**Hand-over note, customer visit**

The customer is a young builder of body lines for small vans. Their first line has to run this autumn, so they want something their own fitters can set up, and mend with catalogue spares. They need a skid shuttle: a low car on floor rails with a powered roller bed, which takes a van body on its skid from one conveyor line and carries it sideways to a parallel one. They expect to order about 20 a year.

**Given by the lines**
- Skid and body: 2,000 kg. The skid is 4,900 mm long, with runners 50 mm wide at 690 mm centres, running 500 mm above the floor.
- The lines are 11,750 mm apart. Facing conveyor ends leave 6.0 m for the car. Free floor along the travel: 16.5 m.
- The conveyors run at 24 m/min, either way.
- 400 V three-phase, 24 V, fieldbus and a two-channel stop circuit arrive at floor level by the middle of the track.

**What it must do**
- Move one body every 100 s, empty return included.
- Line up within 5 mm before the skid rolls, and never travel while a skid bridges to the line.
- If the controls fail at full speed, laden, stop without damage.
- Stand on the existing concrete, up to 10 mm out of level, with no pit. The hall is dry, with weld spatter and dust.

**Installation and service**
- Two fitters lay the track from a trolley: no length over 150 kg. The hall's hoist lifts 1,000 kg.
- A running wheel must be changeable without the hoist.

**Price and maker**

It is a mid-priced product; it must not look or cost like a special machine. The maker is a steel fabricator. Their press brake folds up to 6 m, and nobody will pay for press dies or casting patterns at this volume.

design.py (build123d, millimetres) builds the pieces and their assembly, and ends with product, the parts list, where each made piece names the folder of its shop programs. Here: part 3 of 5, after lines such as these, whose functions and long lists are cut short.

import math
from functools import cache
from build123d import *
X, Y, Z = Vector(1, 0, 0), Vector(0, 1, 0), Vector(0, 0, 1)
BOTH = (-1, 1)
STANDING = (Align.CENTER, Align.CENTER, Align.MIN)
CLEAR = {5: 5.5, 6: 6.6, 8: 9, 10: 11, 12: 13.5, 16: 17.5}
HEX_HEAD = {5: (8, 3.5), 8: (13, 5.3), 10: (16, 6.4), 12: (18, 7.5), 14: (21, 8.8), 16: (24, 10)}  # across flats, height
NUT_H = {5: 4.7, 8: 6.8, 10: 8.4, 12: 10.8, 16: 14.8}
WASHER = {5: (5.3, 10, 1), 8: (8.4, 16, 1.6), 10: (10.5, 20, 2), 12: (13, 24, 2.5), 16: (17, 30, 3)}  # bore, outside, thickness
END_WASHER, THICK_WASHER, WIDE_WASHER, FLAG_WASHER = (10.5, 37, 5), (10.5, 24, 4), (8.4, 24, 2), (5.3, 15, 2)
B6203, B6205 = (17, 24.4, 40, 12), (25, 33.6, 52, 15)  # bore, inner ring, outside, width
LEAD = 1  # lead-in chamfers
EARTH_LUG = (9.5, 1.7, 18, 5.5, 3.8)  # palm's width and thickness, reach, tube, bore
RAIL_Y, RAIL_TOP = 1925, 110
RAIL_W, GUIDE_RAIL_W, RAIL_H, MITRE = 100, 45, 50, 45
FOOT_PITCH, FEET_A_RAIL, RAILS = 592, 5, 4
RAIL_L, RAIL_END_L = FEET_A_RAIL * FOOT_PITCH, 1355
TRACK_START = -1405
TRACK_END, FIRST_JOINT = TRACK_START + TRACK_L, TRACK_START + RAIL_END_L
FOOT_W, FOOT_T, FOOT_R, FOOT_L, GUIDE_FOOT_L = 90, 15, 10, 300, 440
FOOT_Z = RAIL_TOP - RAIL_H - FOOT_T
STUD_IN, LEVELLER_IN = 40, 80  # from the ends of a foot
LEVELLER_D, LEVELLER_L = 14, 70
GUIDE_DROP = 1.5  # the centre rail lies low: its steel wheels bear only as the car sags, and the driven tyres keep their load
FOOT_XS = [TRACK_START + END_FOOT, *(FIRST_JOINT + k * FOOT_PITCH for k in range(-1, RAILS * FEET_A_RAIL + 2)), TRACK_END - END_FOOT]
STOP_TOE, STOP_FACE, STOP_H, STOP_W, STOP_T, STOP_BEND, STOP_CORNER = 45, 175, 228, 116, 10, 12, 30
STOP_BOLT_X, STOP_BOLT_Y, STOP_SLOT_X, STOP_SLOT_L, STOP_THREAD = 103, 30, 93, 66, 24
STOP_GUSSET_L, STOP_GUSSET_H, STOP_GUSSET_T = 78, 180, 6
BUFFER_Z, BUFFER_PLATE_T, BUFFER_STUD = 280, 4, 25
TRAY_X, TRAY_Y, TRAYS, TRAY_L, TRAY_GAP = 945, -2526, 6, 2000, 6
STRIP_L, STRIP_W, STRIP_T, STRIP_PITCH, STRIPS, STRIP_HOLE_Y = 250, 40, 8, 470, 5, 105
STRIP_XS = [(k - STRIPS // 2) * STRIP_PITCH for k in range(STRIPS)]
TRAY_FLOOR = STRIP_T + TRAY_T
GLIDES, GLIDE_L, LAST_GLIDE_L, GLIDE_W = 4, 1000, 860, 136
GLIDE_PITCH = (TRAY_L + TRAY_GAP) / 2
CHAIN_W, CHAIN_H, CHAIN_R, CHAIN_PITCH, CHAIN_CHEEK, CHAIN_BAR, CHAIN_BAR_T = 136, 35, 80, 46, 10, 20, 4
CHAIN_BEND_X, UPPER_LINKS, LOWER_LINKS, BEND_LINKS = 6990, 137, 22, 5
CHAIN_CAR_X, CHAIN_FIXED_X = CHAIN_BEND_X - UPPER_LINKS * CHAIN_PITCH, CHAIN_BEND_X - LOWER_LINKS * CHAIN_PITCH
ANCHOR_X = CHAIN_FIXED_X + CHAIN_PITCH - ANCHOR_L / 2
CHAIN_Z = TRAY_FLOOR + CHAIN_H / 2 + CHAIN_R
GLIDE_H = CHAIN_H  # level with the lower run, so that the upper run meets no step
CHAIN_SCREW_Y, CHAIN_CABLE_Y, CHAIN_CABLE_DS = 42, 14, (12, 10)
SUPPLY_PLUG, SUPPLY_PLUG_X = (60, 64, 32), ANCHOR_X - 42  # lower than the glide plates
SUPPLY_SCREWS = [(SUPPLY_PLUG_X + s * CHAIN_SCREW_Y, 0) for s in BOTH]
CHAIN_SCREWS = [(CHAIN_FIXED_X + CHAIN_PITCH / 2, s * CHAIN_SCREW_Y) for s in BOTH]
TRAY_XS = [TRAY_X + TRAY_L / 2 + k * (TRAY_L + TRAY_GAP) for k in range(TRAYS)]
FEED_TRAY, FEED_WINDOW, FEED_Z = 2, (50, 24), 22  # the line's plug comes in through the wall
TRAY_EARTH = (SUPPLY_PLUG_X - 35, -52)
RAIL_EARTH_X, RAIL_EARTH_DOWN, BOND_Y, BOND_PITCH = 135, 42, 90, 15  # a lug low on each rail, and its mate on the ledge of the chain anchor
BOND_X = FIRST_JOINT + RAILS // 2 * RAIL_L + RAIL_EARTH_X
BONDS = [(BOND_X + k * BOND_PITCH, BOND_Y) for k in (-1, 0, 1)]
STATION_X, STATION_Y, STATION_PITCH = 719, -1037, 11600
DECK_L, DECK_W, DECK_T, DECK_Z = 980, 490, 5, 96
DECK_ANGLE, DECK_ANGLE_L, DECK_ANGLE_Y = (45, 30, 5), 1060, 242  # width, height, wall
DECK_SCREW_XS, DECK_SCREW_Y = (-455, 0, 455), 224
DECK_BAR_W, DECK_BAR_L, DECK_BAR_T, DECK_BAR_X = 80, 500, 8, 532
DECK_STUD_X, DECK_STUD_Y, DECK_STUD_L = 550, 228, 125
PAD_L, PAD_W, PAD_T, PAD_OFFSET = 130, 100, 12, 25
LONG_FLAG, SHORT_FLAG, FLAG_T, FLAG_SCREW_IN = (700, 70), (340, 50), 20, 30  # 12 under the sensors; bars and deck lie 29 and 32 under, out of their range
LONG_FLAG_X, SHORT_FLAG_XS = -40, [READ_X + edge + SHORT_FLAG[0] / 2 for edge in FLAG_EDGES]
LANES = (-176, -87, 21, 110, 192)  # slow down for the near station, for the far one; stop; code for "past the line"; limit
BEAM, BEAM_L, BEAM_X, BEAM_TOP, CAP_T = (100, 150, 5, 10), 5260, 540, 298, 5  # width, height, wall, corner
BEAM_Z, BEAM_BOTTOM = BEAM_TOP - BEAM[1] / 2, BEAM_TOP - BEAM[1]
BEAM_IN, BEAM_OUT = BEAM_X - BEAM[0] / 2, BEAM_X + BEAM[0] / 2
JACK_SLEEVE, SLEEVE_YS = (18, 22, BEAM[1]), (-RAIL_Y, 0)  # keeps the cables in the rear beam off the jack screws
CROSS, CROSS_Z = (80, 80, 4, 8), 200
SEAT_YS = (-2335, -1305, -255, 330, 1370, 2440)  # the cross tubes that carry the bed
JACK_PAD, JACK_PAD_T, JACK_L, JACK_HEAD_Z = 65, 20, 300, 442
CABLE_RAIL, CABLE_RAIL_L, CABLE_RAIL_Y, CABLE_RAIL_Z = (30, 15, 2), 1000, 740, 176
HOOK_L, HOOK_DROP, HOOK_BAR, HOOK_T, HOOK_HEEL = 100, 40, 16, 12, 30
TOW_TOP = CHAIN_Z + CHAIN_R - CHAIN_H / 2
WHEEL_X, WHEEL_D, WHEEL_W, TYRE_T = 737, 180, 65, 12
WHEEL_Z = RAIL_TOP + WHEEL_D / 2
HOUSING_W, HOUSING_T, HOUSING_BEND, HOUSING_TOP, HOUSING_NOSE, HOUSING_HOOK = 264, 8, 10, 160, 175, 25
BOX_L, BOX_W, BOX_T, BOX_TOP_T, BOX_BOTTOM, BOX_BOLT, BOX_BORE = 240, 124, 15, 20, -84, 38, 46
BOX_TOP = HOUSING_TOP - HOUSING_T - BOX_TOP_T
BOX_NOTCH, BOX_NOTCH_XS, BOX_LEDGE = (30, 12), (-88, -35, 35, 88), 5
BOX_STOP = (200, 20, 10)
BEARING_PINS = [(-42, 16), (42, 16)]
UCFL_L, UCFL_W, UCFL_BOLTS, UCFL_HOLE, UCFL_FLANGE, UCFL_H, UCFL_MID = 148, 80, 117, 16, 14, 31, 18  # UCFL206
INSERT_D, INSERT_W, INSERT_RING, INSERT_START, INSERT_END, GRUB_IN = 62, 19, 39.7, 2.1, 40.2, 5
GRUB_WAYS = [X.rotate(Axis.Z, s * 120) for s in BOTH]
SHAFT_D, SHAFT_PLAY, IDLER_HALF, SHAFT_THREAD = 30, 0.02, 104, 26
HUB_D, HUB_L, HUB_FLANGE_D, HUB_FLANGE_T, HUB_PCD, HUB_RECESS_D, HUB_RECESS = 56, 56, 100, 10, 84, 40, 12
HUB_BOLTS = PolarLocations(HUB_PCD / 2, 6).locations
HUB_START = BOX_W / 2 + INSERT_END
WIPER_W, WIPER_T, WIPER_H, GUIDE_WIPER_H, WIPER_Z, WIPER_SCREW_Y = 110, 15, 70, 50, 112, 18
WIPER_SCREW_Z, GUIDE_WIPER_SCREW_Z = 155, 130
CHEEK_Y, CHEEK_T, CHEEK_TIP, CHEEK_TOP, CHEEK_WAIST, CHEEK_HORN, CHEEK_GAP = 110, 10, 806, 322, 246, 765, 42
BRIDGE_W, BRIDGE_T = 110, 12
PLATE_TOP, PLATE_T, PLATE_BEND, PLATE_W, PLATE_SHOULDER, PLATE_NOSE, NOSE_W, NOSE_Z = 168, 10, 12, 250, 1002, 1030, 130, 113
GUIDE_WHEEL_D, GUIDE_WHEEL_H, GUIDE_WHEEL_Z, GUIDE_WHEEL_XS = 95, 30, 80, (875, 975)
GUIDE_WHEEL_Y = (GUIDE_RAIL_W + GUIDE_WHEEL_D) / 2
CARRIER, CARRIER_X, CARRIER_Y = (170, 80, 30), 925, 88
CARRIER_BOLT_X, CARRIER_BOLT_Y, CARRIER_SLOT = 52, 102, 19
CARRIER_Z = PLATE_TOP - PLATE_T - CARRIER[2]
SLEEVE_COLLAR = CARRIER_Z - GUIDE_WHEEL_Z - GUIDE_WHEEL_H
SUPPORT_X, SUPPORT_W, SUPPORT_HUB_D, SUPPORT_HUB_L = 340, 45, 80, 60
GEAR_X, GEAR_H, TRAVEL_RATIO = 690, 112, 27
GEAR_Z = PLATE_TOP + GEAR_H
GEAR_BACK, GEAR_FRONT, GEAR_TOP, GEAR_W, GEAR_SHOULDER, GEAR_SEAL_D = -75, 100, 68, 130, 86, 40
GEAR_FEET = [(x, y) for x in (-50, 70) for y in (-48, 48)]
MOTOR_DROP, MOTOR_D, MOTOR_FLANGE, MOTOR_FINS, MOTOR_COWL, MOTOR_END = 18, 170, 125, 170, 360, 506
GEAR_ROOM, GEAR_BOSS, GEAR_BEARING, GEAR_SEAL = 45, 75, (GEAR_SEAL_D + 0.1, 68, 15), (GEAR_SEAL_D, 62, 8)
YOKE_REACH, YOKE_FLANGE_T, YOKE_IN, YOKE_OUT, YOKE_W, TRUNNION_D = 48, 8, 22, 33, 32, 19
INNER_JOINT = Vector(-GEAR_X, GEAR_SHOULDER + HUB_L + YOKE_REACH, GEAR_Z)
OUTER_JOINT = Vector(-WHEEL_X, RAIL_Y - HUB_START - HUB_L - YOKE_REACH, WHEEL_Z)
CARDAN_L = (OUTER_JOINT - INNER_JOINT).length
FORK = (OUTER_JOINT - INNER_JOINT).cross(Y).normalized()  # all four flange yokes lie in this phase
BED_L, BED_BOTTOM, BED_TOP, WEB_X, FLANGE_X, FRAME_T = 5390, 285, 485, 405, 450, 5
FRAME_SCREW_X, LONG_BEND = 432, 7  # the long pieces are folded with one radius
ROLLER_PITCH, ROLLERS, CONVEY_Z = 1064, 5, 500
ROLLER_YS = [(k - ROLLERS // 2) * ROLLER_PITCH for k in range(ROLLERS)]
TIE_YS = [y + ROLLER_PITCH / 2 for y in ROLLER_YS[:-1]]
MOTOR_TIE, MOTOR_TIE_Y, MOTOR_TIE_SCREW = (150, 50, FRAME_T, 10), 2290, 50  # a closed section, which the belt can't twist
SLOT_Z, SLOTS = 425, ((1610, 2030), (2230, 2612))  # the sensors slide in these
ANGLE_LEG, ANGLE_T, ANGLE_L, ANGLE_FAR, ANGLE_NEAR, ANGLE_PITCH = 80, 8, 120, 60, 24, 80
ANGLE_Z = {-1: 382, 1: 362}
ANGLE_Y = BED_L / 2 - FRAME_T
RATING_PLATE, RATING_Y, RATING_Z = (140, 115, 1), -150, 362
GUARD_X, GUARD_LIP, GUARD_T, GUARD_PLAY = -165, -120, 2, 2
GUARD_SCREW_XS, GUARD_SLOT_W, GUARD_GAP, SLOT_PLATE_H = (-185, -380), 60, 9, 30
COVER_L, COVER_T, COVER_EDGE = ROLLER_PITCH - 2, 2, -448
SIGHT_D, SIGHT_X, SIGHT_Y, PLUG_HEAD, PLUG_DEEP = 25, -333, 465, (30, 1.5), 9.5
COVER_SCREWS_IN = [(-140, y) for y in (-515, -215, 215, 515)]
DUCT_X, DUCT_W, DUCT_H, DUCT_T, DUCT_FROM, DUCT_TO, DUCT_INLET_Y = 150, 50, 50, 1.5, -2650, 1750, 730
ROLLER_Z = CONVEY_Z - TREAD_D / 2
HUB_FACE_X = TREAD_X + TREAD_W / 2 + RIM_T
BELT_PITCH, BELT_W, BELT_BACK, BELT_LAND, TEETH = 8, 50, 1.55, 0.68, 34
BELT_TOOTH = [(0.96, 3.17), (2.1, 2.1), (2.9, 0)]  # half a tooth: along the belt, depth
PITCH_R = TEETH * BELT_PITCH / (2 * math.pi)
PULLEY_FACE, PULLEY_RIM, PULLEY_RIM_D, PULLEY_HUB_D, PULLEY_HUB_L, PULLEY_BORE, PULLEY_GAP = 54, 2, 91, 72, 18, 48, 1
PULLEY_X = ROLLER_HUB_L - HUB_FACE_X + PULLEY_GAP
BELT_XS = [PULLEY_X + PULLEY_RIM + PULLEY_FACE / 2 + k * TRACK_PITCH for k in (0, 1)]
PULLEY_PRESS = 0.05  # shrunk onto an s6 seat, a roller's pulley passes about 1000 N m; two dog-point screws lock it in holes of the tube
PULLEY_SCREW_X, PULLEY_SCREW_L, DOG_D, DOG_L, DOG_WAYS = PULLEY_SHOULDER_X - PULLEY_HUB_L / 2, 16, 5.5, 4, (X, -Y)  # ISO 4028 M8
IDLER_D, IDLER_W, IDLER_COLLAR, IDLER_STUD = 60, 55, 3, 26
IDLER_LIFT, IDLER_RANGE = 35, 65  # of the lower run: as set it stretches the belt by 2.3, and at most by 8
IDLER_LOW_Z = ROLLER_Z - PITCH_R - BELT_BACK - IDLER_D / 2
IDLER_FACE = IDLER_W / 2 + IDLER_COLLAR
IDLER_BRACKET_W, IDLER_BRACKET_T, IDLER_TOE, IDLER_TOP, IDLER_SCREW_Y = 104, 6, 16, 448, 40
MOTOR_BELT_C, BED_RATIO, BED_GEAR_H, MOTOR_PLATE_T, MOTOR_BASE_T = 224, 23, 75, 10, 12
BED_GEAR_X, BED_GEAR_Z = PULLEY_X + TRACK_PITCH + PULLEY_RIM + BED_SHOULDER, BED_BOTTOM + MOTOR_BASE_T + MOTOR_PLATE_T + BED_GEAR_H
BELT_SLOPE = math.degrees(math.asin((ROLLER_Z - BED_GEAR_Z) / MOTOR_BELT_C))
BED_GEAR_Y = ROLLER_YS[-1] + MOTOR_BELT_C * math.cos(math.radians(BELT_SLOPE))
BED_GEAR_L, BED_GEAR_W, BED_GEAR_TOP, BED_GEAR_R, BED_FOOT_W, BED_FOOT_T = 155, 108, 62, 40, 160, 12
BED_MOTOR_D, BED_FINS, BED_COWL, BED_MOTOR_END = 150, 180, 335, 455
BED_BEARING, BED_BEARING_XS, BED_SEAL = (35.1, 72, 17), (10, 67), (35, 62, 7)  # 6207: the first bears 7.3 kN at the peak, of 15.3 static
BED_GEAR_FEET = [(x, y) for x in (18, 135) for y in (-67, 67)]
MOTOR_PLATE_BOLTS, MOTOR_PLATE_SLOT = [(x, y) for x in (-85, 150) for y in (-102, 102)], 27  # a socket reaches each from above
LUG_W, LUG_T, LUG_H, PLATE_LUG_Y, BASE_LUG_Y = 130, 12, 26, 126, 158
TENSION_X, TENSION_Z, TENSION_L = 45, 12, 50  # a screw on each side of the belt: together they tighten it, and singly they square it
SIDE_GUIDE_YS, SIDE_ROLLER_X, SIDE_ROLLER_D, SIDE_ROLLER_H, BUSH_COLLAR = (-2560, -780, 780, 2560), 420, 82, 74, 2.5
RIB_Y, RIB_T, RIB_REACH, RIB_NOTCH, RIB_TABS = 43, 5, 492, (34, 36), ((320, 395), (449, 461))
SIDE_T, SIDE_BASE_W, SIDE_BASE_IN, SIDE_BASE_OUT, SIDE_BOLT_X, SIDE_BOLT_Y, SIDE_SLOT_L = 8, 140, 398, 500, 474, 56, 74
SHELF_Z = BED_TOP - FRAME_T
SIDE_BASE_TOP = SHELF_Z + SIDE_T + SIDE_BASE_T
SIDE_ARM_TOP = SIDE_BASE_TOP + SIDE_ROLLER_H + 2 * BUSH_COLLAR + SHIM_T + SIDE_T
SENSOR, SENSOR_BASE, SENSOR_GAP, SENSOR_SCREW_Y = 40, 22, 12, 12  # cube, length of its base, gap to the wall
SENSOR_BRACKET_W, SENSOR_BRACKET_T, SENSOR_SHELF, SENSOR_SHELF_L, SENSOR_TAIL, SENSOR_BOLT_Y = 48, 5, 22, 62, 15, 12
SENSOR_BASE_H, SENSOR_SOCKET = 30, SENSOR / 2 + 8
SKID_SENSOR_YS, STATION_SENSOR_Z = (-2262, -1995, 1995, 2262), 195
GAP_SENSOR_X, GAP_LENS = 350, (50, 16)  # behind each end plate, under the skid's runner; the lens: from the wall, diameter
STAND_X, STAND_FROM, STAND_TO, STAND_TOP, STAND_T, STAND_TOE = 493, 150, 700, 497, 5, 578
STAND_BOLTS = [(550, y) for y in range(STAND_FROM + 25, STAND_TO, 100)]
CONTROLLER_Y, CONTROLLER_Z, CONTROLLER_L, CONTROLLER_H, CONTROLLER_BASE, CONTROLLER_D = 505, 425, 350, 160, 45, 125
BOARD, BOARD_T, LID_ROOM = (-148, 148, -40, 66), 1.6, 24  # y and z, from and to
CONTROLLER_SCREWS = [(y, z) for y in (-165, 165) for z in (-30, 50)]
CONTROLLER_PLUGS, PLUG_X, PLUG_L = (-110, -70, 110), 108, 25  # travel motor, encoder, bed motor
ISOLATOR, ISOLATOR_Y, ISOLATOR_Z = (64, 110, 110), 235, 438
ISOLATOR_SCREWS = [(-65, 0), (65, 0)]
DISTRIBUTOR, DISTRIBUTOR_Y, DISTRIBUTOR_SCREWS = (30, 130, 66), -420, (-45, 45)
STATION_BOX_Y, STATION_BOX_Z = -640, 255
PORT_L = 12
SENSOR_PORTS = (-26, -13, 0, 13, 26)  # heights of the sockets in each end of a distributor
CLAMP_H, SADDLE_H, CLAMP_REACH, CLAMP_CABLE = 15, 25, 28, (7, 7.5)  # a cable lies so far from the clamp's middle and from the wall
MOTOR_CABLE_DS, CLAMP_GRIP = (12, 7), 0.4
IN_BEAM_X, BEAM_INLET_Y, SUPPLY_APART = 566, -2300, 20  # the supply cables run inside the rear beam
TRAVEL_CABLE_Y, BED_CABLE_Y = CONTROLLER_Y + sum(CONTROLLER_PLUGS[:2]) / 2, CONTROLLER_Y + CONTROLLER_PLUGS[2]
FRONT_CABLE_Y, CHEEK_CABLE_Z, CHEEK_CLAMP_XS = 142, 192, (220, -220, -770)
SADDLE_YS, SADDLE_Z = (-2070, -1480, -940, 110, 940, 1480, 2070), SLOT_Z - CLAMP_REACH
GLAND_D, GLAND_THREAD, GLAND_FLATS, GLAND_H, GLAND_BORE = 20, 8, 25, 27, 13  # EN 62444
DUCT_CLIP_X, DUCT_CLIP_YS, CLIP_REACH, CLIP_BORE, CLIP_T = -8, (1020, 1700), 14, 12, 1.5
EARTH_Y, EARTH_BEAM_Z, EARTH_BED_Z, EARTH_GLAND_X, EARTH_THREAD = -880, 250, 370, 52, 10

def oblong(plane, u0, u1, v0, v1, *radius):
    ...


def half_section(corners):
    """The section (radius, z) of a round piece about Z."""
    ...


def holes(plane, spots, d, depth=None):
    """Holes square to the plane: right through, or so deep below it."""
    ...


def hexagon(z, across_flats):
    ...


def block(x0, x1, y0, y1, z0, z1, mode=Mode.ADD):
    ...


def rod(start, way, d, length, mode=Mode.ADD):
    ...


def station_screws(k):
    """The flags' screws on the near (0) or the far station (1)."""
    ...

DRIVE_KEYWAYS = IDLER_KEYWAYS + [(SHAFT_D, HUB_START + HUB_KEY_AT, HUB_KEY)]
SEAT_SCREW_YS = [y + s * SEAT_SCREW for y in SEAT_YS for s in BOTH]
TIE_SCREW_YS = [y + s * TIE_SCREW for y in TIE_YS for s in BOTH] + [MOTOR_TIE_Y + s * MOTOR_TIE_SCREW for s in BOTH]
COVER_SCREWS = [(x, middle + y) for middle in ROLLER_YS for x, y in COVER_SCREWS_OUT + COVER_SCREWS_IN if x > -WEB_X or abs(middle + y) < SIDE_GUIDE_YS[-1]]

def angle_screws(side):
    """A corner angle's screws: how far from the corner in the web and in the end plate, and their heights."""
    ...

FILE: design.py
def belt(centres, lift=0, phase=0):
    """Round two equal pulleys, at the origin and at x = centres. An idler lifts the middle of the lower run; phase shifts the teeth, in pitches."""
    half, reach, count = centres / 2, PITCH_R + BELT_BACK + IDLER_D / 2, round(2 * centres / BELT_PITCH) + TEETH
    wrap = math.pi + math.asin(reach / math.hypot(half, reach - lift)) - math.atan2(reach - lift, half)

    def spot(s, r):
        """s runs along the pitch line from the middle of the upper run, either way."""
        turn = min(max(abs(s) - half, 0) / PITCH_R, wrap)
        past = max(abs(s) - half - wrap * PITCH_R, 0)
        x, y = min(abs(s), half) + r * math.sin(turn) + past * math.cos(turn), r * math.cos(turn) - past * math.sin(turn)
        return half + x * math.copysign(1, s), y

    tooth, first = [(-u, depth) for u, depth in BELT_TOOTH[::-1]] + BELT_TOOTH, (phase + TEETH / 4 - half / BELT_PITCH) % 1 - count / 2
    inside = [spot((first + k) * BELT_PITCH + u, PITCH_R - BELT_LAND - depth) for k in range(count) for u, depth in tooth]
    arcs = [[spot(side * (half + part * wrap * PITCH_R), PITCH_R + BELT_BACK) for part in (0, 0.5, 1)] for side in BOTH]
    x, y = arcs[0][2]
    with BuildLine() as back:
        for arc in arcs:
            ThreePointArc(*arc)
            Line(arc[2], (half, y + (half - x) * math.tan(wrap)))
        Line(arcs[0][0], arcs[1][0])
    with BuildPart() as p:
        extrude(Face(back.wire(), [Wire.make_polygon(inside)]), BELT_W, dir=Z)
    return p.part


@cache
def make_roller_belt():
    return belt(ROLLER_PITCH, lift=IDLER_LIFT)


@cache
def make_motor_belt():
    return belt(MOTOR_BELT_C, phase=-BELT_SLOPE * TEETH / 360)


@cache
def make_idler_pulley():
    """With its two ball bearings."""
    with BuildPart() as p:
        Cylinder(IDLER_D / 2, IDLER_W)
        chamfer(p.edges().filter_by(GeomType.CIRCLE), LEAD)
        holes(Plane.XY, [(0, 0)], B6203[0] + 0.1)
    return p.part


@cache
def make_idler_stud():
    with BuildPart() as p:
        Cylinder(B6203[0] / 2, 2 * IDLER_FACE)
        for s in BOTH:
            rod((0, 0, s * IDLER_FACE), -s * Z, WASHER[16][1], IDLER_COLLAR - 0.1)
        extrude(hexagon(IDLER_FACE, HEX_HEAD[12][0]), HEX_HEAD[12][1])
        rod((0, 0, -IDLER_FACE), -Z, 12, IDLER_STUD)
    return p.part


# ======== Bought: energy chain and electrics

def chain_band(height):
    """The side view of the chain's two runs and its bend."""
    outer = CHAIN_R + height / 2
    with BuildSketch(Plane.XZ, mode=Mode.PRIVATE) as band:
        Circle(outer)
        Circle(outer - height, mode=Mode.SUBTRACT)
        Rectangle(outer, 2 * outer, align=(Align.MAX, Align.CENTER), mode=Mode.SUBTRACT)
        for links, z in ((UPPER_LINKS, CHAIN_R), (LOWER_LINKS, -CHAIN_R)):
            with Locations((0, z)):
                Rectangle(links * CHAIN_PITCH, height, align=(Align.MAX, Align.CENTER))
    return band.sketch


@cache
def make_energy_chain():
    # about the middle of its bend; all links are one band, and the upper run, which sags onto the glide plates, is straight
    inside, window = CHAIN_W - 2 * CHAIN_CHEEK, CHAIN_PITCH - CHAIN_BAR
    runs = ((UPPER_LINKS, CHAIN_R), (LOWER_LINKS, -CHAIN_R))
    with BuildPart() as p:
        extrude(chain_band(CHAIN_H), CHAIN_W / 2, both=True)
        extrude(chain_band(CHAIN_H - 2 * CHAIN_BAR_T), inside / 2, both=True, mode=Mode.SUBTRACT)
        for links, z in runs:  # the end links are open above their screws
            end, floor = -links * CHAIN_PITCH, z - CHAIN_H / 2 + CHAIN_BAR_T
            block(end, end + CHAIN_PITCH, -inside / 2, inside / 2, floor, floor + CHAIN_H, Mode.SUBTRACT)
            holes(Plane.XY.offset(floor), [(end + CHAIN_PITCH / 2, s * CHAIN_SCREW_Y) for s in BOTH], CLEAR[6], CHAIN_BAR_T)
            block(end, end + CHAIN_BAR, -2 * CHAIN_CABLE_Y, 2 * CHAIN_CABLE_Y, floor, z + CHAIN_H / 2 - CHAIN_BAR_T)  # strain relief
            for s, d in zip(BOTH, CHAIN_CABLE_DS):
                rod((end, s * CHAIN_CABLE_Y, z), X, d, CHAIN_BAR, Mode.SUBTRACT)
        straight = [Pos(-window / 2 - k * CHAIN_PITCH, 0, z) for links, z in runs for k in range(links - 1)]
        bend = [Rot(0, (k + 0.7) * 180 / (BEND_LINKS + 0.4), 0) * Pos(0, 0, CHAIN_R) for k in range(BEND_LINKS)]
        with Locations(*straight, *bend):  # the gaps between the cross bars
            Box(window, inside, CHAIN_H + 10, mode=Mode.SUBTRACT)
            with GridLocations(1, CHAIN_W, 1, 2):  # the seams between the links
                Box(2, CHAIN_CHEEK, CHAIN_H + 10, mode=Mode.SUBTRACT)
    return p.part


@cache
def make_supply_plug():
    length, width, height = SUPPLY_PLUG
    with BuildPart() as p:
        extrude(oblong(Plane.XY, -length / 2, length / 2, -width / 2, width / 2, 6), height)
        extrude(oblong(Plane.XY, -CHAIN_SCREW_Y - 9, CHAIN_SCREW_Y + 9, -7, 7, 5), CHAIN_BAR_T)
        extrude(oblong(Plane.XZ.offset(-width / 2), -20, 20, 10, height - 3, 3), 12, mode=Mode.SUBTRACT)  # the line's plug goes in from the side
        holes(Plane.XY, [(s * CHAIN_SCREW_Y, 0) for s in BOTH], CLEAR[6])
    return p.part


@cache
def make_controller():
    """The connection box, with its back on x = 0 and its plugs underneath."""
    half, high = CONTROLLER_L / 2, CONTROLLER_H / 2
    with BuildPart() as p:
        extrude(oblong(Plane.YZ, -half, half, -high + 20, high - 15, 6), 6)
        extrude(oblong(Plane.YZ, 20 - half, half - 20, -high, high - 6, 8), CONTROLLER_BASE)
        extrude(oblong(Plane.YZ, 20 - half, half - 20, -high, 35 - high, 8), CONTROLLER_D)
        extrude(oblong(Plane.YZ.offset(CONTROLLER_BASE), *BOARD), 6 - CONTROLLER_BASE, mode=Mode.SUBTRACT)
        holes(Plane.YZ, CONTROLLER_SCREWS, CLEAR[5])
        for y in CONTROLLER_PLUGS:
            rod((PLUG_X, y, -high), -Z, 24, PLUG_L)
    return p.part


@cache
def make_controller_lid():
    """Its fins cool the two inverters."""
    half, low, top = CONTROLLER_L / 2 - 20, 35 - CONTROLLER_H / 2, CONTROLLER_H / 2
    with BuildPart() as p:
        block(CONTROLLER_BASE, CONTROLLER_BASE + 30, -half, half, low, top)
        with BuildSketch(Plane.XY.offset(low)):
            for y in range(-150, 151, 12):
                with Locations((CONTROLLER_BASE, y)):
                    Rectangle(CONTROLLER_D - CONTROLLER_BASE - 36 * (y / half) ** 2, 4, align=(Align.MIN, Align.CENTER))
        extrude(amount=top - low)
        extrude(oblong(Plane.YZ.offset(CONTROLLER_BASE), *BOARD), LID_ROOM, mode=Mode.SUBTRACT)
    return p.part


@cache
def make_control_board():
    """Fieldbus, safe torque off and brake outputs, with the row of terminals."""
    x = 12
    with BuildPart() as p:
        extrude(oblong(Plane.YZ.offset(x), *BOARD), -BOARD_T)
        for y in range(-130, 130, 13):
            block(x, x + 18, y, y + 12, -34, -14)
        for y, side in ((-90, 24), (-30, 14), (20, 14), (70, 20), (100, 20)):
            block(x, x + side / 4, y, y + side, 15, 15 + side)
    return p.part


@cache
def make_inverter_board():
    """Two power modules that lie against the lid, and the capacitors of their common link."""
    x = CONTROLLER_BASE + LID_ROOM / 2
    with BuildPart() as p:
        extrude(oblong(Plane.YZ.offset(x), *BOARD), -BOARD_T)
        for y in (-105, 45):
            block(x, CONTROLLER_BASE + LID_ROOM, y, y + 60, -5, 30)
        for y in range(-45, 46, 30):
            rod((x, y, 40), -X, 25, 32)
    return p.part


@cache
def make_isolator():
    deep, wide, high = ISOLATOR
    with BuildPart() as p:
        extrude(oblong(Plane.YZ, -wide / 2, wide / 2, -high / 2, high / 2, 8), deep)
        extrude(oblong(Plane.YZ, -wide / 2 - 20, wide / 2 + 20, -12, 12, 5), 6)
        holes(Plane.YZ, ISOLATOR_SCREWS, CLEAR[5])
        rod((deep, 0, 0), X, 56, 8)
        block(deep, deep + 24, -6, 6, -26, 26)  # lockable handle
        for s in BOTH:  # glands
            rod((deep / 2, s * SUPPLY_APART, -high / 2), -Z, 24, 16)
        rod((EARTH_GLAND_X, 0, -high / 2), -Z, 14, 16)
    return p.part


@cache
def make_distributor():
    deep, long, high = DISTRIBUTOR
    with BuildPart() as p:
        extrude(oblong(Plane.YZ, -long / 2, long / 2, -high / 2, high / 2, 5), deep)
        for z in SENSOR_PORTS:
            rod((20, -long / 2 - PORT_L, z), Y, 9, long + 2 * PORT_L)
        rod((deep, 0, 0), X, 16, PORT_L)
        holes(Plane.YZ, [(y, 0) for y in DISTRIBUTOR_SCREWS], CLEAR[5])
    return p.part


@cache
def make_sensor_base():
    with BuildPart() as p:
        block(SENSOR_GAP, SENSOR_GAP + SENSOR_BASE, -SENSOR / 2, SENSOR / 2, SENSOR_SHELF, SENSOR_SHELF + SENSOR_BASE_H)
        rod((SENSOR_GAP + SENSOR_BASE / 2, -SENSOR_SOCKET, SENSOR_SHELF + SENSOR_BASE_H / 2), Y, 14, 2 * SENSOR_SOCKET)  # its one M12 socket, which is turned to either side, is drawn on both
        holes(Plane.XY, [(SENSOR_GAP + SENSOR_BASE / 2, s * SENSOR_SCREW_Y) for s in BOTH], CLEAR[5])
    return p.part


@cache
def make_sensor_head():
    with BuildPart() as p:
        with Locations((SENSOR_GAP + SENSOR_BASE + SENSOR / 2, 0, SENSOR_SHELF)):
            Box(SENSOR, SENSOR, SENSOR, align=STANDING)
        chamfer(p.edges(), 2)
    return p.part


@cache
def make_gap_sensor():
    """A light sensor that looks up past the end plate's lip."""
    screws, top = SENSOR_GAP + SENSOR_BASE / 2, SENSOR_SHELF + SENSOR_BASE_H
    with BuildPart() as p:
        extrude(oblong(Plane.XY.offset(SENSOR_SHELF), SENSOR_GAP, SENSOR_SHELF_L, -SENSOR / 2, SENSOR / 2, 3), SENSOR_BASE_H)
        rod((screws, -SENSOR_SOCKET, top - SENSOR_BASE_H / 2), Y, 14, 2 * SENSOR_SOCKET)  # its one M12 socket, which is turned to either side, is drawn on both
        holes(Plane.XY.offset(top), [(GAP_LENS[0], 0)], GAP_LENS[1], 1)
        holes(Plane.XY, [(screws, s * SENSOR_SCREW_Y) for s in BOTH], CLEAR[5])
    return p.part


def cable_block(height):
    """For cables along Y, under a wall on z = 0; its screw stands on x = 0."""
    block(-10, CLAMP_REACH + 2 * CLAMP_CABLE[0] + 4, -10, 10, -height, 0)
    holes(Plane.XY, [(0, 0)], CLEAR[5])


@cache
def make_cable_clamp():
    # its two halves, which the screw draws onto the cables, are one solid
    with BuildPart() as p:
        cable_block(CLAMP_H)
        for s, d in zip(BOTH, MOTOR_CABLE_DS):
            holes(Plane.XZ, [(CLAMP_REACH + s * CLAMP_CABLE[0], -CLAMP_CABLE[1])], d - CLAMP_GRIP)
    return p.part


@cache
def make_cable_saddle():
    half = 2 * CLAMP_CABLE[0]
    with BuildPart() as p:
        cable_block(SADDLE_H)
        block(CLAMP_REACH - half, CLAMP_REACH + half, -10, 10, 2.4 - SADDLE_H, 0, Mode.SUBTRACT)
    return p.part


@cache
def make_duct_clip():
    """A P-clip round a cable along Y; its screw stands on x = 0."""
    r = CLIP_BORE / 2 + CLIP_T
    with BuildPart() as p:
        block(-6, CLIP_REACH + 1, -6, 6, 0, 2 * CLIP_T)
        rod((CLIP_REACH, -6, r + 0.1), Y, 2 * r, 12)
        holes(Plane.XZ, [(CLIP_REACH, r + 0.1)], CLIP_BORE)
        holes(Plane.XY, [(0, 0)], CLEAR[5])
    return p.part


@cache
def make_grommet(bore, hole, outside, wall):
    """The wall lies between z = 0 and its thickness."""
    side = [(bore / 2, -2), (outside / 2, -2, 0.8), (outside / 2, 0), (hole / 2, 0)]
    with BuildPart() as p:
        revolve(half_section(side + [(r, wall - z, *rest) for r, z, *rest in side[::-1]]))
    return p.part


@cache
def make_cable_gland():
    # body, seal and dome nut are one solid
    with BuildPart() as p:
        Cylinder(GLAND_FLATS / 2 - 1, GLAND_H, align=STANDING)
        fillet(p.edges().group_by(Axis.Z)[-1], 4)
        for z in (0, GLAND_H / 3):
            extrude(hexagon(z, GLAND_FLATS), GLAND_H / 4)
        rod((0, 0, 0), -Z, GLAND_D, GLAND_THREAD)
        holes(Plane.XY, [(0, 0)], GLAND_BORE)
    return p.part


@cache
def make_earth_lug():
    """Its lead leaves along X."""
    width, t, reach, tube, bore = EARTH_LUG
    with BuildPart() as p:
        extrude(oblong(Plane.XY, -width / 2, reach - 7, -width / 2, width / 2, 4), t)
        rod((reach, 0, tube / 2 + 0.1), -X, tube, 10)
        rod((reach, 0, tube / 2 + 0.1), -X, bore, 8, Mode.SUBTRACT)
        holes(Plane.XY, [(0, 0)], WASHER[5][0])
    return p.part

# ======== Where the copies stand

def facing(point, axis, across=None):
    """A place whose Z points along axis, and whose X along across."""
    return Location(Plane(Vector(point), x_dir=across or (Y if abs(axis.X) > 0.9 else X), z_dir=axis))


def each(outer, *inner):
    return [a * b for a in outer for b in inner]


def lifted(places, height):
    return each(places, Pos(0, 0, height))


def in_keyway(d, middle, key):
    return facing((d / 2 - key[2], 0, middle), X, Z)


def rail_drop(y):
    return GUIDE_DROP if abs(y) < GUIDE_FOOT_L else 0


def both_halves(k):
    """The places of the cover over the k-th roller, and of its like, turned over, in the other half of the bed."""
    return [facing((0, -ROLLER_YS[k], BED_TOP + COVER_T), -Z), Pos(0, ROLLER_YS[k], BED_TOP)]


TURNED, UNDER = Rot(0, 0, 180), facing((0, 0, 0), -Z)
ENDS = [TURNED, Pos()]  # front and rear of the car

# Track
OUTER_YS = (-RAIL_Y, RAIL_Y)
RAIL_XS = [FIRST_JOINT + k * RAIL_L for k in range(RAILS)]
STOPS = [at for y in OUTER_YS for at in (Pos(TRACK_START, y, RAIL_TOP), Pos(TRACK_END, y, RAIL_TOP) * TURNED)]
FEET, GUIDE_FEET = [Pos(x, y) for y in OUTER_YS for x in FOOT_XS], [Pos(x, 0) for x in FOOT_XS]
STUDS, LEVELLERS = ([at * Pos(0, s * (length / 2 - inset)) for feet, length in ((FEET, FOOT_L), (GUIDE_FEET, GUIDE_FOOT_L)) for at in feet for s in BOTH]
                    for inset in (STUD_IN, LEVELLER_IN))
FOOT_SEATS = [at * Pos(0, 0, FOOT_Z - rail_drop(at.position.Y)) for at in STUDS]
STOP_BOLTS = each(STOPS, *[Pos(STOP_BOLT_X, s * STOP_BOLT_Y, STOP_T) for s in BOTH])
STOP_BUFFERS = each(STOPS, facing((STOP_FACE, 0, BUFFER_Z - RAIL_TOP), X))
TRAY_MIDDLES = [Pos(x, TRAY_Y) for x in TRAY_XS]
STATIONS = [Pos(STATION_X + k * STATION_PITCH, STATION_Y) for k in (0, 1)]
DECK_STUDS = each(each(STATIONS, *ENDS), *[Pos(DECK_STUD_X, s * DECK_STUD_Y) for s in BOTH])
SHORT_FLAGS = [[at * Pos(s * x, lane, DECK_Z + DECK_T) for at, s in zip(STATIONS, BOTH)] for x, lane in zip(SHORT_FLAG_XS, LANES[2:])]
FLAG_SCREWS = [at * Pos(x, y, DECK_Z + DECK_T + FLAG_T) for k, at in enumerate(STATIONS) for x, y in station_screws(k)]

# Carriage
WHEELS = [Pos(s * WHEEL_X, y, WHEEL_Z) * end for s, end in zip(BOTH, ENDS) for y in OUTER_YS]
SHAFTS = [facing((s * WHEEL_X, side * RAIL_Y, WHEEL_Z), -side * Y, FORK) for s in BOTH for side in BOTH]  # Z points inward
FLANGE_BEARINGS = each(WHEELS, *[facing((0, s * BOX_W / 2, 0), s * Y, -s * X) for s in BOTH])
BEARING_RINGS = each(SHAFTS, *[facing((0, 0, s * BOX_W / 2), s * Z) for s in BOTH])
BOX_BOLTS = each(WHEELS, *[Pos(a * BOX_BOLT, b * BOX_BOLT, HOUSING_TOP) for a in BOTH for b in BOTH])
CAR_BUFFERS = each(WHEELS, facing((BOX_L / 2, 0, BUFFER_Z - WHEEL_Z), X))
JACKS = each(WHEELS, Pos(BEAM_X - WHEEL_X, 0, HOUSING_TOP)) + each(ENDS, Pos(BEAM_X, 0, BEAM_TOP + BRIDGE_T))
WIPER_SCREWS = each(WHEELS, *[facing((BOX_L / 2 + WIPER_T, s * WIPER_SCREW_Y, WIPER_SCREW_Z - WHEEL_Z), X) for s in BOTH])
WIPER_SCREWS += each(ENDS, *[facing((PLATE_NOSE + WIPER_T, s * WIPER_SCREW_Y, GUIDE_WIPER_SCREW_Z), X) for s in BOTH])
GEAR = TURNED * Pos(GEAR_X, 0, GEAR_Z)
MOTOR = GEAR * Pos(0, 0, -MOTOR_DROP)
FLANGE_HUBS = lifted(SHAFTS[:2], HUB_START) + [facing((-GEAR_X, s * GEAR_SHOULDER, GEAR_Z), s * Y, FORK) for s in BOTH]
JOINTS = [[Vector(j.X, s * j.Y, j.Z) for j in (INNER_JOINT, OUTER_JOINT)] for s in BOTH]
CARDANS = [facing(inner, (outer - inner).normalized(), FORK) for inner, outer in JOINTS]
GUIDE_WHEELS = each(ENDS, *[Pos(x, s * GUIDE_WHEEL_Y, GUIDE_WHEEL_Z) for s in BOTH for x in GUIDE_WHEEL_XS])
GUIDE_BEARINGS = each(GUIDE_WHEELS, facing((0, 0, B6203[3]), -Z), Pos(0, 0, GUIDE_WHEEL_H - B6203[3]))
CARRIER_BOLTS = each(ENDS, *[Pos(CARRIER_X + a * CARRIER_BOLT_X, b * CARRIER_BOLT_Y, PLATE_TOP) for b in BOTH for a in BOTH])
SUPPORTS = [facing((s * SUPPORT_X, 0, WHEEL_Z), Y) for s in BOTH]
SUPPORT_ENDS = each(SUPPORTS, facing((0, 0, 0), -Z), Pos())

# Bed
AXLES = [facing((0, y, ROLLER_Z), X) for y in ROLLER_YS]
AXLE_ENDS = [facing((0, y, ROLLER_Z), s * X) for y in ROLLER_YS for s in BOTH]
PLAIN_HUBS, FLANGED_HUBS = ([facing((s * HUB_FACE_X, y, ROLLER_Z), -s * X) for y in ROLLER_YS] for s in BOTH)
CORNERS = [(side, end) for side in BOTH for end in BOTH]
TIE_SCREWS = [Pos(s * FRAME_SCREW_X, y, BED_BOTTOM + FRAME_T) for s in BOTH for y in TIE_SCREW_YS]
BED_GEAR = Pos(BED_GEAR_X, BED_GEAR_Y, BED_GEAR_Z)
BED_OUTPUT = BED_GEAR * facing((0, 0, 0), X)
MOTOR_PULLEY = facing((PULLEY_X, BED_GEAR_Y, BED_GEAR_Z), X)
LUGS = Pos(BELT_XS[0], BED_GEAR_Y, BED_GEAR_Z - BED_GEAR_H)
TENSION_SCREWS = [LUGS * facing((s * TENSION_X, BASE_LUG_Y, TENSION_Z), Y) for s in BOTH]
IDLER_BRACKETS = [Pos(BELT_XS[k % 2], y) for k, y in enumerate(TIE_YS)]
IDLER_FEET = each(IDLER_BRACKETS, *[Pos(0, s * IDLER_SCREW_Y, BED_BOTTOM) for s in BOTH])
IDLERS = each(IDLER_BRACKETS, facing((0, 0, IDLER_LOW_Z + IDLER_LIFT), X))
PLATE_BOLTS = [BED_GEAR * Pos(x, y, -BED_GEAR_H) for x, y in MOTOR_PLATE_BOLTS]
SIDE_GUIDES = [Pos(0, y) * end for end in ENDS for y in SIDE_GUIDE_YS]
SIDE_PINS = each(SIDE_GUIDES, Pos(SIDE_ROLLER_X, 0, SIDE_BASE_TOP + BUSH_COLLAR))
SIDE_BEARINGS = each(SIDE_PINS, facing((0, 0, B6203[3]), -Z), Pos(0, 0, SIDE_ROLLER_H - B6203[3]))
SIDE_BOLTS = each(SIDE_GUIDES, *[Pos(SIDE_BOLT_X, s * SIDE_BOLT_Y, SIDE_BASE_TOP) for s in BOTH])

# Electrics
SKID_SENSORS = [Pos(WEB_X, y, SLOT_Z) * TURNED for y in SKID_SENSOR_YS]
STATION_SENSORS = [facing((BEAM_OUT, STATION_Y + lane, STATION_SENSOR_Z), -Z) for lane in LANES]
SENSORS = SKID_SENSORS + STATION_SENSORS
GAP_SENSORS = [facing((GAP_SENSOR_X, s * (ANGLE_Y - ANGLE_T), ANGLE_Z[1]), Z, -s * Y) for s in BOTH]
BRACKET_BOLTS = [facing((SENSOR_BRACKET_T, s * SENSOR_BOLT_Y, 0), X) for s in BOTH]
CONTROLLER = Pos(STAND_X + STAND_T, CONTROLLER_Y, CONTROLLER_Z)
ISOLATOR_AT = Pos(STAND_X + STAND_T, ISOLATOR_Y, ISOLATOR_Z)
DISTRIBUTORS = [Pos(WEB_X + FRAME_T, DISTRIBUTOR_Y, SLOT_Z), Pos(BEAM_OUT, STATION_BOX_Y, STATION_BOX_Z)]
CLAMPS = [facing((x, y - CLAMP_REACH, BEAM_BOTTOM), Z, Y) for x, y in ((BEAM_X, TRAVEL_CABLE_Y), (BEAM_X, BED_CABLE_Y), (-BEAM_X, FRONT_CABLE_Y))]
CLAMPS += [facing((x, CHEEK_Y + CHEEK_T, CHEEK_CABLE_Z + CLAMP_REACH), -Y, -Z) for x in CHEEK_CLAMP_XS]
SADDLES = [facing((WEB_X + FRAME_T, y, SADDLE_Z), -X, Z) for y in SADDLE_YS]
DUCT_CLIPS = [Pos(DUCT_X + DUCT_CLIP_X, y, BED_BOTTOM + DUCT_T) for y in DUCT_CLIP_YS]
GROMMET_YS = [y + math.copysign(105, y if abs(y) > ROLLER_YS[-1] else -y) for y in SKID_SENSOR_YS]  # away from the roller
GAP_GROMMET_YS = [s * SIDE_GUIDE_YS[-1] for s in BOTH]
TRACK_EARTHS = [Pos(TRAY_EARTH[0], TRAY_Y + TRAY_EARTH[1], TRAY_FLOOR)]  # the tray; then both ends of each rail's lead
for (x, ledge), y, width in zip(BONDS, (-RAIL_Y, 0, RAIL_Y), (RAIL_W, GUIDE_RAIL_W, RAIL_W)):
    TRACK_EARTHS += [facing((x, TRAY_Y + ledge, STRIP_T), Z, Y), facing((BOND_X, y - width / 2, RAIL_TOP - rail_drop(y) - RAIL_EARTH_DOWN), -Y, -Z)]
EARTHS = TRACK_EARTHS + [facing((BEAM_OUT, ISOLATOR_Y, EARTH_BEAM_Z), X, Z), facing((BEAM_X, EARTH_Y, BEAM_TOP), Z, -X),
                         facing((WEB_X + FRAME_T, EARTH_Y, EARTH_BED_Z), X, -Z)]  # carriage twice, bed

PLACES = {
    "Rail": [Pos(x, y, RAIL_TOP) for y in OUTER_YS for x in RAIL_XS],
    "Rail end": STOPS,
    "Guide rail": [Pos(x, 0, RAIL_TOP - GUIDE_DROP) for x in RAIL_XS],
    "Guide rail end": lifted([Pos(TRACK_START, 0), Pos(TRACK_END, 0) * TURNED], RAIL_TOP - GUIDE_DROP),
    "Floor plate": FEET,
    "Foot plate": lifted(FEET, FOOT_Z),
    "Guide floor plate": GUIDE_FEET,
    "Guide foot plate": lifted(GUIDE_FEET, FOOT_Z - GUIDE_DROP),
    "Anchor stud": STUDS,
    "Counter nut": each(FOOT_SEATS, UNDER),
    "Anchor nut": lifted(FOOT_SEATS, FOOT_T),
    "Levelling bolt": lifted(LEVELLERS, FOOT_T + LEVELLER_L),
    "Stop bracket": STOPS,
    "Stop gusset": each(STOPS, *[Pos(STOP_FACE, s * (STOP_W + STOP_GUSSET_T) / 2) for s in BOTH]),
    "Stop washer": STOP_BOLTS,
    "Stop bolt": lifted(STOP_BOLTS, WASHER[12][2]),
    "Stop buffer": STOP_BUFFERS,
    "Stop buffer plate": STOP_BUFFERS,
    "Buffer nut": each(lifted(STOP_BUFFERS, -STOP_T), UNDER),
    "Tray": lifted(TRAY_MIDDLES[:FEED_TRAY] + TRAY_MIDDLES[FEED_TRAY + 1:], STRIP_T),
    "Feed tray": lifted([TRAY_MIDDLES[FEED_TRAY]], STRIP_T),
    "Tray strip": [at * Pos(x, 0) for k, at in enumerate(TRAY_MIDDLES) for x in STRIP_XS if (k, x) != (FEED_TRAY, 0)],
    "Tray splice": each(TRAY_MIDDLES[:-1], Pos((TRAY_L + TRAY_GAP) / 2, 0)),
    "Glide plate": [Pos(TRAY_X + GLIDE_L / 2 + k * GLIDE_PITCH - k % 2 * TRAY_GAP / 3, TRAY_Y, TRAY_FLOOR + GLIDE_H) for k in range(GLIDES)],
    "Short glide plate": [Pos(TRAY_X + GLIDES * GLIDE_PITCH + LAST_GLIDE_L / 2, TRAY_Y, TRAY_FLOOR + GLIDE_H)],
    "Chain anchor": [Pos(ANCHOR_X, TRAY_Y)],
    "Energy chain": [Pos(CHAIN_BEND_X, TRAY_Y, CHAIN_Z)],
    "Supply plug": [Pos(SUPPLY_PLUG_X, TRAY_Y, TRAY_FLOOR)],
    "Anchor screw": [Pos(x, TRAY_Y + y, TRAY_FLOOR + CHAIN_BAR_T) for x, y in SUPPLY_SCREWS + CHAIN_SCREWS],
    "Station pad": DECK_STUDS,
    "Station stud": lifted(DECK_STUDS, DECK_STUD_L),
    "Station nut": [at for z in (PAD_T, DECK_Z - NUT_H[12], DECK_Z + DECK_BAR_T) for at in lifted(DECK_STUDS, z)],
    "Station bar": each(each(STATIONS, *ENDS), Pos(DECK_BAR_X, 0, DECK_Z)),
    "Station angle": each(STATIONS, *[facing((0, s * DECK_ANGLE_Y, DECK_Z), -Z, s * X) for s in BOTH]),
    "Station deck": lifted(STATIONS, DECK_Z),
    "Deck screw": each(STATIONS, *[Pos(x, s * DECK_SCREW_Y, DECK_Z + DECK_T) for x in DECK_SCREW_XS for s in BOTH]),
    "Slow flag": [at * Pos(s * LONG_FLAG_X, lane, DECK_Z + DECK_T) for at, s, lane in zip(STATIONS, BOTH, LANES)],
    "Stop flag": SHORT_FLAGS[0],
    "Code flag": SHORT_FLAGS[1],
    "Limit flag": SHORT_FLAGS[2],
    "Flag washer": FLAG_SCREWS,
    "Flag screw": lifted(FLAG_SCREWS, FLAG_WASHER[2]),
}
ON_TRACK = list(PLACES)
PLACES |= {
    "Front beam": [Pos(-BEAM_X, 0, BEAM_Z)],
    "Rear beam": [Pos(BEAM_X, 0, BEAM_Z)],
    "Beam cap": [facing((a * BEAM_X, b * BEAM_L / 2, BEAM_Z), b * Y) for a in BOTH for b in BOTH],
    "Cross tube": [Pos(0, y, CROSS_Z) for y in SEAT_YS + OUTER_YS],
    "Frame gusset": [facing((s * BEAM_IN, y - CROSS[0] / 2, CROSS_Z), s * Z, -s * X) for y in SEAT_YS for s in BOTH],
    "Bed seat": [Pos(s * FRAME_SCREW_X, y, BED_BOTTOM) for y in SEAT_YS for s in BOTH],
    "Wheel housing": WHEELS,
    "Housing back": each(WHEELS, Pos(BEAM_IN - HOUSING_HOOK - WHEEL_X, 0, -WHEEL_Z)),
    "Box stop": [Pos(a * WHEEL_X, b * (RAIL_Y - BOX_W / 2 + BOX_LEDGE - BOX_STOP[1] / 2), WHEEL_Z + HOUSING_TOP - HOUSING_T - BOX_STOP[2]) for a in BOTH for b in BOTH],
    "Cheek": [Pos(0, s * (CHEEK_Y + CHEEK_T / 2)) for s in BOTH],
    "Bridge": each(ENDS, Pos(BEAM_X, 0, BEAM_TOP)),
    "Guide plate": ENDS,
    "Jack sleeve": [Pos(BEAM_X, y, BEAM_BOTTOM) for y in SLEEVE_YS],
    "Jack pad": JACKS,
    "Jack nut": lifted(JACKS, JACK_PAD_T),
    "Jack screw": [Pos(at.position.X, at.position.Y, JACK_HEAD_Z) for at in JACKS],
    "Cable rail": [facing((-BEAM_OUT, CABLE_RAIL_Y, CABLE_RAIL_Z), -X, Z)],
    "Cable hook": [Pos(BEAM_X + HOOK_BAR / 2, HOOK_T - BEAM_L / 2, BEAM_BOTTOM)],
    "Tow bracket": [Pos(BEAM_OUT, TRAY_Y, TOW_TOP)],
    "Tow screw": [Pos(CHAIN_CAR_X + CHAIN_PITCH / 2, TRAY_Y + s * CHAIN_SCREW_Y, TOW_TOP + CHAIN_BAR_T) for s in BOTH],
    "Box side": each(WHEELS, *[Pos(0, s * (BOX_W - BOX_T) / 2) for s in BOTH]),
    "Box end": each(WHEELS, *[Pos(s * (BOX_L - BOX_T) / 2, 0) for s in BOTH]),
    "Box top": lifted(WHEELS, BOX_TOP),
    "Box washer": BOX_BOLTS,
    "Box bolt": lifted(BOX_BOLTS, WASHER[16][2]),
    "Wheel centre": SHAFTS,
    "Wheel tyre": SHAFTS,
    "Drive shaft": SHAFTS[:2],
    "Idler shaft": SHAFTS[2:],
    "Wheel key": each(SHAFTS, in_keyway(*DRIVE_KEYWAYS[0])),
    "Wheel spacer": lifted(BEARING_RINGS, (WHEEL_W - BOX_W) / 2),
    "Flange bearing": FLANGE_BEARINGS,
    "Flange bearing ring": BEARING_RINGS,
    "Grub screw": each(BEARING_RINGS, *[facing(way * ((SHAFT_D - SHAFT_PLAY) / 2 + 6) + Z * (INSERT_END - GRUB_IN), way, Z) for way in GRUB_WAYS]),
    "Bearing bolt": each(FLANGE_BEARINGS, *[Pos(s * UCFL_BOLTS / 2, 0, UCFL_FLANGE) for s in BOTH]),
    "Bearing pin": each(FLANGE_BEARINGS, *[Pos(x, y, UCFL_FLANGE) for x, y in BEARING_PINS]),
    "Car buffer": CAR_BUFFERS,
    "Car buffer plate": CAR_BUFFERS,
    "Wiper": each(WHEELS, Pos(BOX_L / 2, 0, WIPER_Z - WHEEL_Z)),
    "Guide wiper": each(ENDS, Pos(PLATE_NOSE, 0, WIPER_Z)),
    "Wiper washer": WIPER_SCREWS,
    "Wiper screw": lifted(WIPER_SCREWS, WIDE_WASHER[2]),
    "Guide carrier": each(ENDS, Pos(CARRIER_X, -CARRIER_Y, CARRIER_Z) * TURNED, Pos(CARRIER_X, CARRIER_Y, CARRIER_Z)),
    "Carrier washer": CARRIER_BOLTS,
    "Carrier bolt": lifted(CARRIER_BOLTS, WASHER[10][2]),
    "Guide wheel": GUIDE_WHEELS,
    "Guide bearing inner": GUIDE_BEARINGS,
    "Guide bearing outer": GUIDE_BEARINGS,
    "Guide spacer": lifted(GUIDE_WHEELS, B6203[3]),
    "Guide sleeve": each(lifted(GUIDE_WHEELS, GUIDE_WHEEL_H + SLEEVE_COLLAR), UNDER),
    "Guide washer": each(GUIDE_WHEELS, UNDER),
    "Guide bolt": lifted(each(GUIDE_WHEELS, UNDER), THICK_WASHER[2]),
    "Support wheel": lifted(SUPPORTS, -SUPPORT_HUB_L / 2),
    "Support axle": SUPPORTS,
    "Support bearing inner": lifted(SUPPORT_ENDS, SUPPORT_HUB_L / 2 - B6205[3]),
    "Support bearing outer": lifted(SUPPORT_ENDS, SUPPORT_HUB_L / 2 - B6205[3]),
    "Support spacer": lifted(SUPPORT_ENDS, SUPPORT_HUB_L / 2),
    "Support shim": [facing(at.position + s * Y * CHEEK_Y, -s * Y, -Z) for at in SUPPORTS for s in BOTH],
    "Support bolt": lifted(SUPPORT_ENDS, CHEEK_Y + CHEEK_T),
    "Travel gear case": [GEAR],
    "Travel output": [facing((-GEAR_X, 0, GEAR_Z), Y, FORK)],
    "Travel gear bearing": [GEAR * facing(way * GEAR_ROOM, way) for way in (Y, -Y)],
    "Travel gear seal": [GEAR * facing(way * GEAR_BOSS, -way) for way in (Y, -Y)],
    "Travel stator": [MOTOR],
    "Travel core": [MOTOR],
    "Travel winding": [MOTOR],
    "Travel motor bearing": [MOTOR * facing(X * x, -X) for x in (MOTOR_FINS, MOTOR_COWL)],
    "Travel rotor": [MOTOR],
    "Travel brake": [MOTOR],
    "Travel encoder": [MOTOR],
    "Travel cowl": [MOTOR],
    "Travel plug": [MOTOR],
    "Gear screw": [GEAR * Pos(x, y, -GEAR_H - PLATE_T) * UNDER for x, y in GEAR_FEET],
    "Flange hub": FLANGE_HUBS,
    "Hub key": each(SHAFTS[:2], in_keyway(*DRIVE_KEYWAYS[1])),
    "Hub washer": lifted(FLANGE_HUBS, HUB_L - HUB_RECESS),
    "Hub bolt": lifted(FLANGE_HUBS, HUB_L - HUB_RECESS + END_WASHER[2]),
    "Cardan yoke": lifted(FLANGE_HUBS, HUB_L),
    "Cardan cross": each(CARDANS, Pos(), Pos(0, 0, CARDAN_L)),
    "Cardan tube": CARDANS,
    "Cardan screw": each(lifted(FLANGE_HUBS, HUB_L + YOKE_FLANGE_T), *HUB_BOLTS),
    "Drive side frame": [Pos()],
    "Open side frame": [Pos()],
    "Frame tab": [Pos(0, s * (BED_L - FRAME_T) / 2) * end for end in ENDS for s in BOTH],
    "Guide rib": each(SIDE_GUIDES, *[Pos(0, s * RIB_Y) for s in BOTH]),
    "Guide shelf": lifted(SIDE_GUIDES, SHELF_Z),
    "Near end plate": [Pos(0, -BED_L / 2)],
    "Far end plate": [Pos(0, BED_L / 2)],
    "Corner angle": [facing((side * WEB_X, end * ANGLE_Y, ANGLE_Z[side]), end * Z, -X if side > 0 else -end * Y) for side, end in CORNERS],
    "Corner screw": [facing((side * (WEB_X + FRAME_T), end * (ANGLE_Y - angle_screws(side)[0]), z), side * X) for side, end in CORNERS for z in angle_screws(side)[2]]
    + [facing((ANGLE_NEAR - WEB_X, end * BED_L / 2, z), end * Y) for end in BOTH for z in angle_screws(-1)[2]],
    "Corner bolt": [facing((WEB_X - ANGLE_FAR, end * BED_L / 2, z), end * Y) for end in BOTH for z in angle_screws(1)[2]],
    "Bed tie": [Pos(0, y, BED_BOTTOM) for y in TIE_YS],
    "Motor tie": [Pos(0, MOTOR_TIE_Y, BED_BOTTOM - MOTOR_TIE[1] / 2)],
    "Tie screw": TIE_SCREWS,
    "Tie nut": each(lifted(TIE_SCREWS, -2 * FRAME_T), UNDER),
    "Seat screw": [Pos(s * FRAME_SCREW_X, y, BED_BOTTOM + FRAME_T) for s in BOTH for y in SEAT_SCREW_YS],
    "Motor base": [Pos(BED_GEAR_X, BED_GEAR_Y, BED_BOTTOM)],
    "Motor plate": [BED_GEAR * Pos(0, 0, -BED_GEAR_H - MOTOR_PLATE_T)],
    "Motor plate washer": PLATE_BOLTS,
    "Motor plate bolt": lifted(PLATE_BOLTS, THICK_WASHER[2]),
    "Tension lug": [LUGS * Pos(0, PLATE_LUG_Y)],
    "Base lug": [LUGS * Pos(0, BASE_LUG_Y)],
    "Tension screw": lifted(TENSION_SCREWS, LUG_T),
    "Tension nut": each(TENSION_SCREWS, UNDER),
    "Bed gear case": [BED_GEAR],
    "Bed output": [BED_OUTPUT],
    "Bed gear bearing": [BED_OUTPUT * Pos(0, 0, x) for x in BED_BEARING_XS],
    "Bed gear seal": [BED_OUTPUT],
    "Bed stator": [BED_GEAR],
    "Bed core": [BED_GEAR],
    "Bed winding": [BED_GEAR],
    "Bed motor bearing": [BED_GEAR * facing(X * x, -X) for x in (BED_FINS, BED_COWL)],
    "Bed rotor": [BED_GEAR],
    "Bed brake": [BED_GEAR],
    "Bed cowl": [BED_GEAR],
    "Bed gear screw": [BED_GEAR * Pos(x, y, BED_FOOT_T - BED_GEAR_H) for x, y in BED_GEAR_FEET],
    "Motor pulley": [MOTOR_PULLEY],
    "Motor pulley washer": [MOTOR_PULLEY * UNDER],
    "Motor pulley screw": lifted([MOTOR_PULLEY * UNDER], END_WASHER[2]),
    "Motor belt": [facing((BELT_XS[0] - BELT_W / 2, ROLLER_YS[-1], ROLLER_Z), X) * Rot(0, 0, -BELT_SLOPE)],
    "Roller belt": [facing((BELT_XS[k % 2] - BELT_W / 2, y, ROLLER_Z), X) for k, y in enumerate(ROLLER_YS[:-1])],
    "Idler bracket": IDLER_BRACKETS,
    "Idler screw": lifted(IDLER_FEET, GUARD_T + IDLER_BRACKET_T),
    "Idler foot nut": each(lifted(IDLER_FEET, -FRAME_T), UNDER),
    "Idler pulley": IDLERS,
    "Idler stud": IDLERS,
    "Idler washer": each(lifted(IDLERS, -IDLER_FACE - IDLER_BRACKET_T), UNDER),
    "Idler nut": each(lifted(IDLERS, -IDLER_FACE - IDLER_BRACKET_T - WASHER[12][2]), UNDER),
    "Roller tube": AXLES,
    "Roller axle": AXLES,
    "Roller pulley": lifted(AXLES, PULLEY_X),
    "Pulley screw": each(lifted(AXLES, PULLEY_SCREW_X), *[facing(way * ((PULLEY_BORE + PULLEY_PRESS) / 2 + PULLEY_SCREW_L - DOG_L), way) for way in DOG_WAYS]),
    "Plain hub": PLAIN_HUBS,
    "Plain tread": PLAIN_HUBS,
    "Flanged hub": FLANGED_HUBS,
    "Flanged tread": FLANGED_HUBS,
    "Roller bearing inner": lifted(AXLE_ENDS, HUB_FACE_X - B6205[3]),
    "Roller bearing outer": lifted(AXLE_ENDS, HUB_FACE_X - B6205[3]),
    "Roller spacer": lifted(AXLE_ENDS, HUB_FACE_X),
    "Axle shim": [facing((s * WEB_X, y, ROLLER_Z), -s * X, -Z) for y in ROLLER_YS for s in BOTH],
    "Axle washer": lifted(AXLE_ENDS, WEB_X + FRAME_T),
    "Axle bolt": lifted(AXLE_ENDS, WEB_X + FRAME_T + WASHER[12][2]),
    "Belt guard": [Pos()],
    "Clinch nut": [facing((x, middle + y, BED_TOP - GUARD_T), -Z) for middle in ROLLER_YS for x, y in COVER_SCREWS_IN],
    "Guard screw": [Pos(x, y, BED_BOTTOM + GUARD_T) for y in TIE_YS for x in GUARD_SCREW_XS],
    "Cover": [Pos(0, 0, BED_TOP)],
    "Inner cover": both_halves(ROLLERS - 2),
    "End cover": both_halves(ROLLERS - 1),
    "Slot plate": [Pos(GUARD_X, y, BED_TOP) for y in ROLLER_YS],
    "Hole plug": [Pos(SIGHT_X, y + s * SIGHT_Y, BED_TOP + COVER_T) for y in ROLLER_YS for s in BOTH],
    "Cover screw": [Pos(x, y, BED_TOP + COVER_T) for x, y in COVER_SCREWS],
    "Cable duct": [Pos(DUCT_X, 0, BED_BOTTOM)],
    "Duct screw": [Pos(DUCT_X, y, BED_BOTTOM + DUCT_T) for y in TIE_YS],
    "Rating plate": [facing((WEB_X, RATING_Y, RATING_Z), -X)],
    "Side guide base": lifted(SIDE_GUIDES, SIDE_BASE_TOP),
    "Side guide arm": lifted(SIDE_GUIDES, SIDE_BASE_TOP),
    "Side roller": SIDE_PINS,
    "Side bearing inner": SIDE_BEARINGS,
    "Side bearing outer": SIDE_BEARINGS,
    "Side spacer": lifted(SIDE_PINS, B6203[3]),
    "Side bush": each(lifted(SIDE_BEARINGS, B6203[3] + BUSH_COLLAR), UNDER),
    "Side shim": lifted(SIDE_PINS, SIDE_ROLLER_H + BUSH_COLLAR),
    "Side pin washer": each(SIDE_GUIDES, Pos(SIDE_ROLLER_X, 0, SIDE_ARM_TOP)),
    "Side pin bolt": each(SIDE_GUIDES, Pos(SIDE_ROLLER_X, 0, SIDE_ARM_TOP + WASHER[10][2])),
    "Side guide washer": SIDE_BOLTS,
    "Side guide screw": lifted(SIDE_BOLTS, WASHER[8][2]),
    "Sensor bracket": SKID_SENSORS,
    "Beam sensor bracket": STATION_SENSORS + GAP_SENSORS,
    "Sensor base": SENSORS,
    "Sensor head": SENSORS,
    "Gap sensor": GAP_SENSORS,
    "Sensor screw": each(SENSORS + GAP_SENSORS, *[Pos(SENSOR_GAP + SENSOR_BASE / 2, s * SENSOR_SCREW_Y, SENSOR_SHELF + SENSOR_BASE_H) for s in BOTH]),
    "Bracket screw": each(SKID_SENSORS, *BRACKET_BOLTS),
    "Beam bracket screw": each(STATION_SENSORS + GAP_SENSORS, *BRACKET_BOLTS),
    "Bracket nut": each(lifted(each(SKID_SENSORS, *BRACKET_BOLTS), -SENSOR_BRACKET_T - FRAME_T), UNDER),
    "Controller stand": [Pos()],
    "Stand bolt": [Pos(x, y, BEAM_TOP + STAND_T) for x, y in STAND_BOLTS],
    "Controller": [CONTROLLER],
    "Controller lid": [CONTROLLER],
    "Control board": [CONTROLLER],
    "Inverter board": [CONTROLLER],
    "Isolator": [ISOLATOR_AT],

    "Controller screw": [at * facing((6, y, z), X) for at, spots in ((CONTROLLER, CONTROLLER_SCREWS), (ISOLATOR_AT, ISOLATOR_SCREWS)) for y, z in spots],
    "Distributor": DISTRIBUTORS,
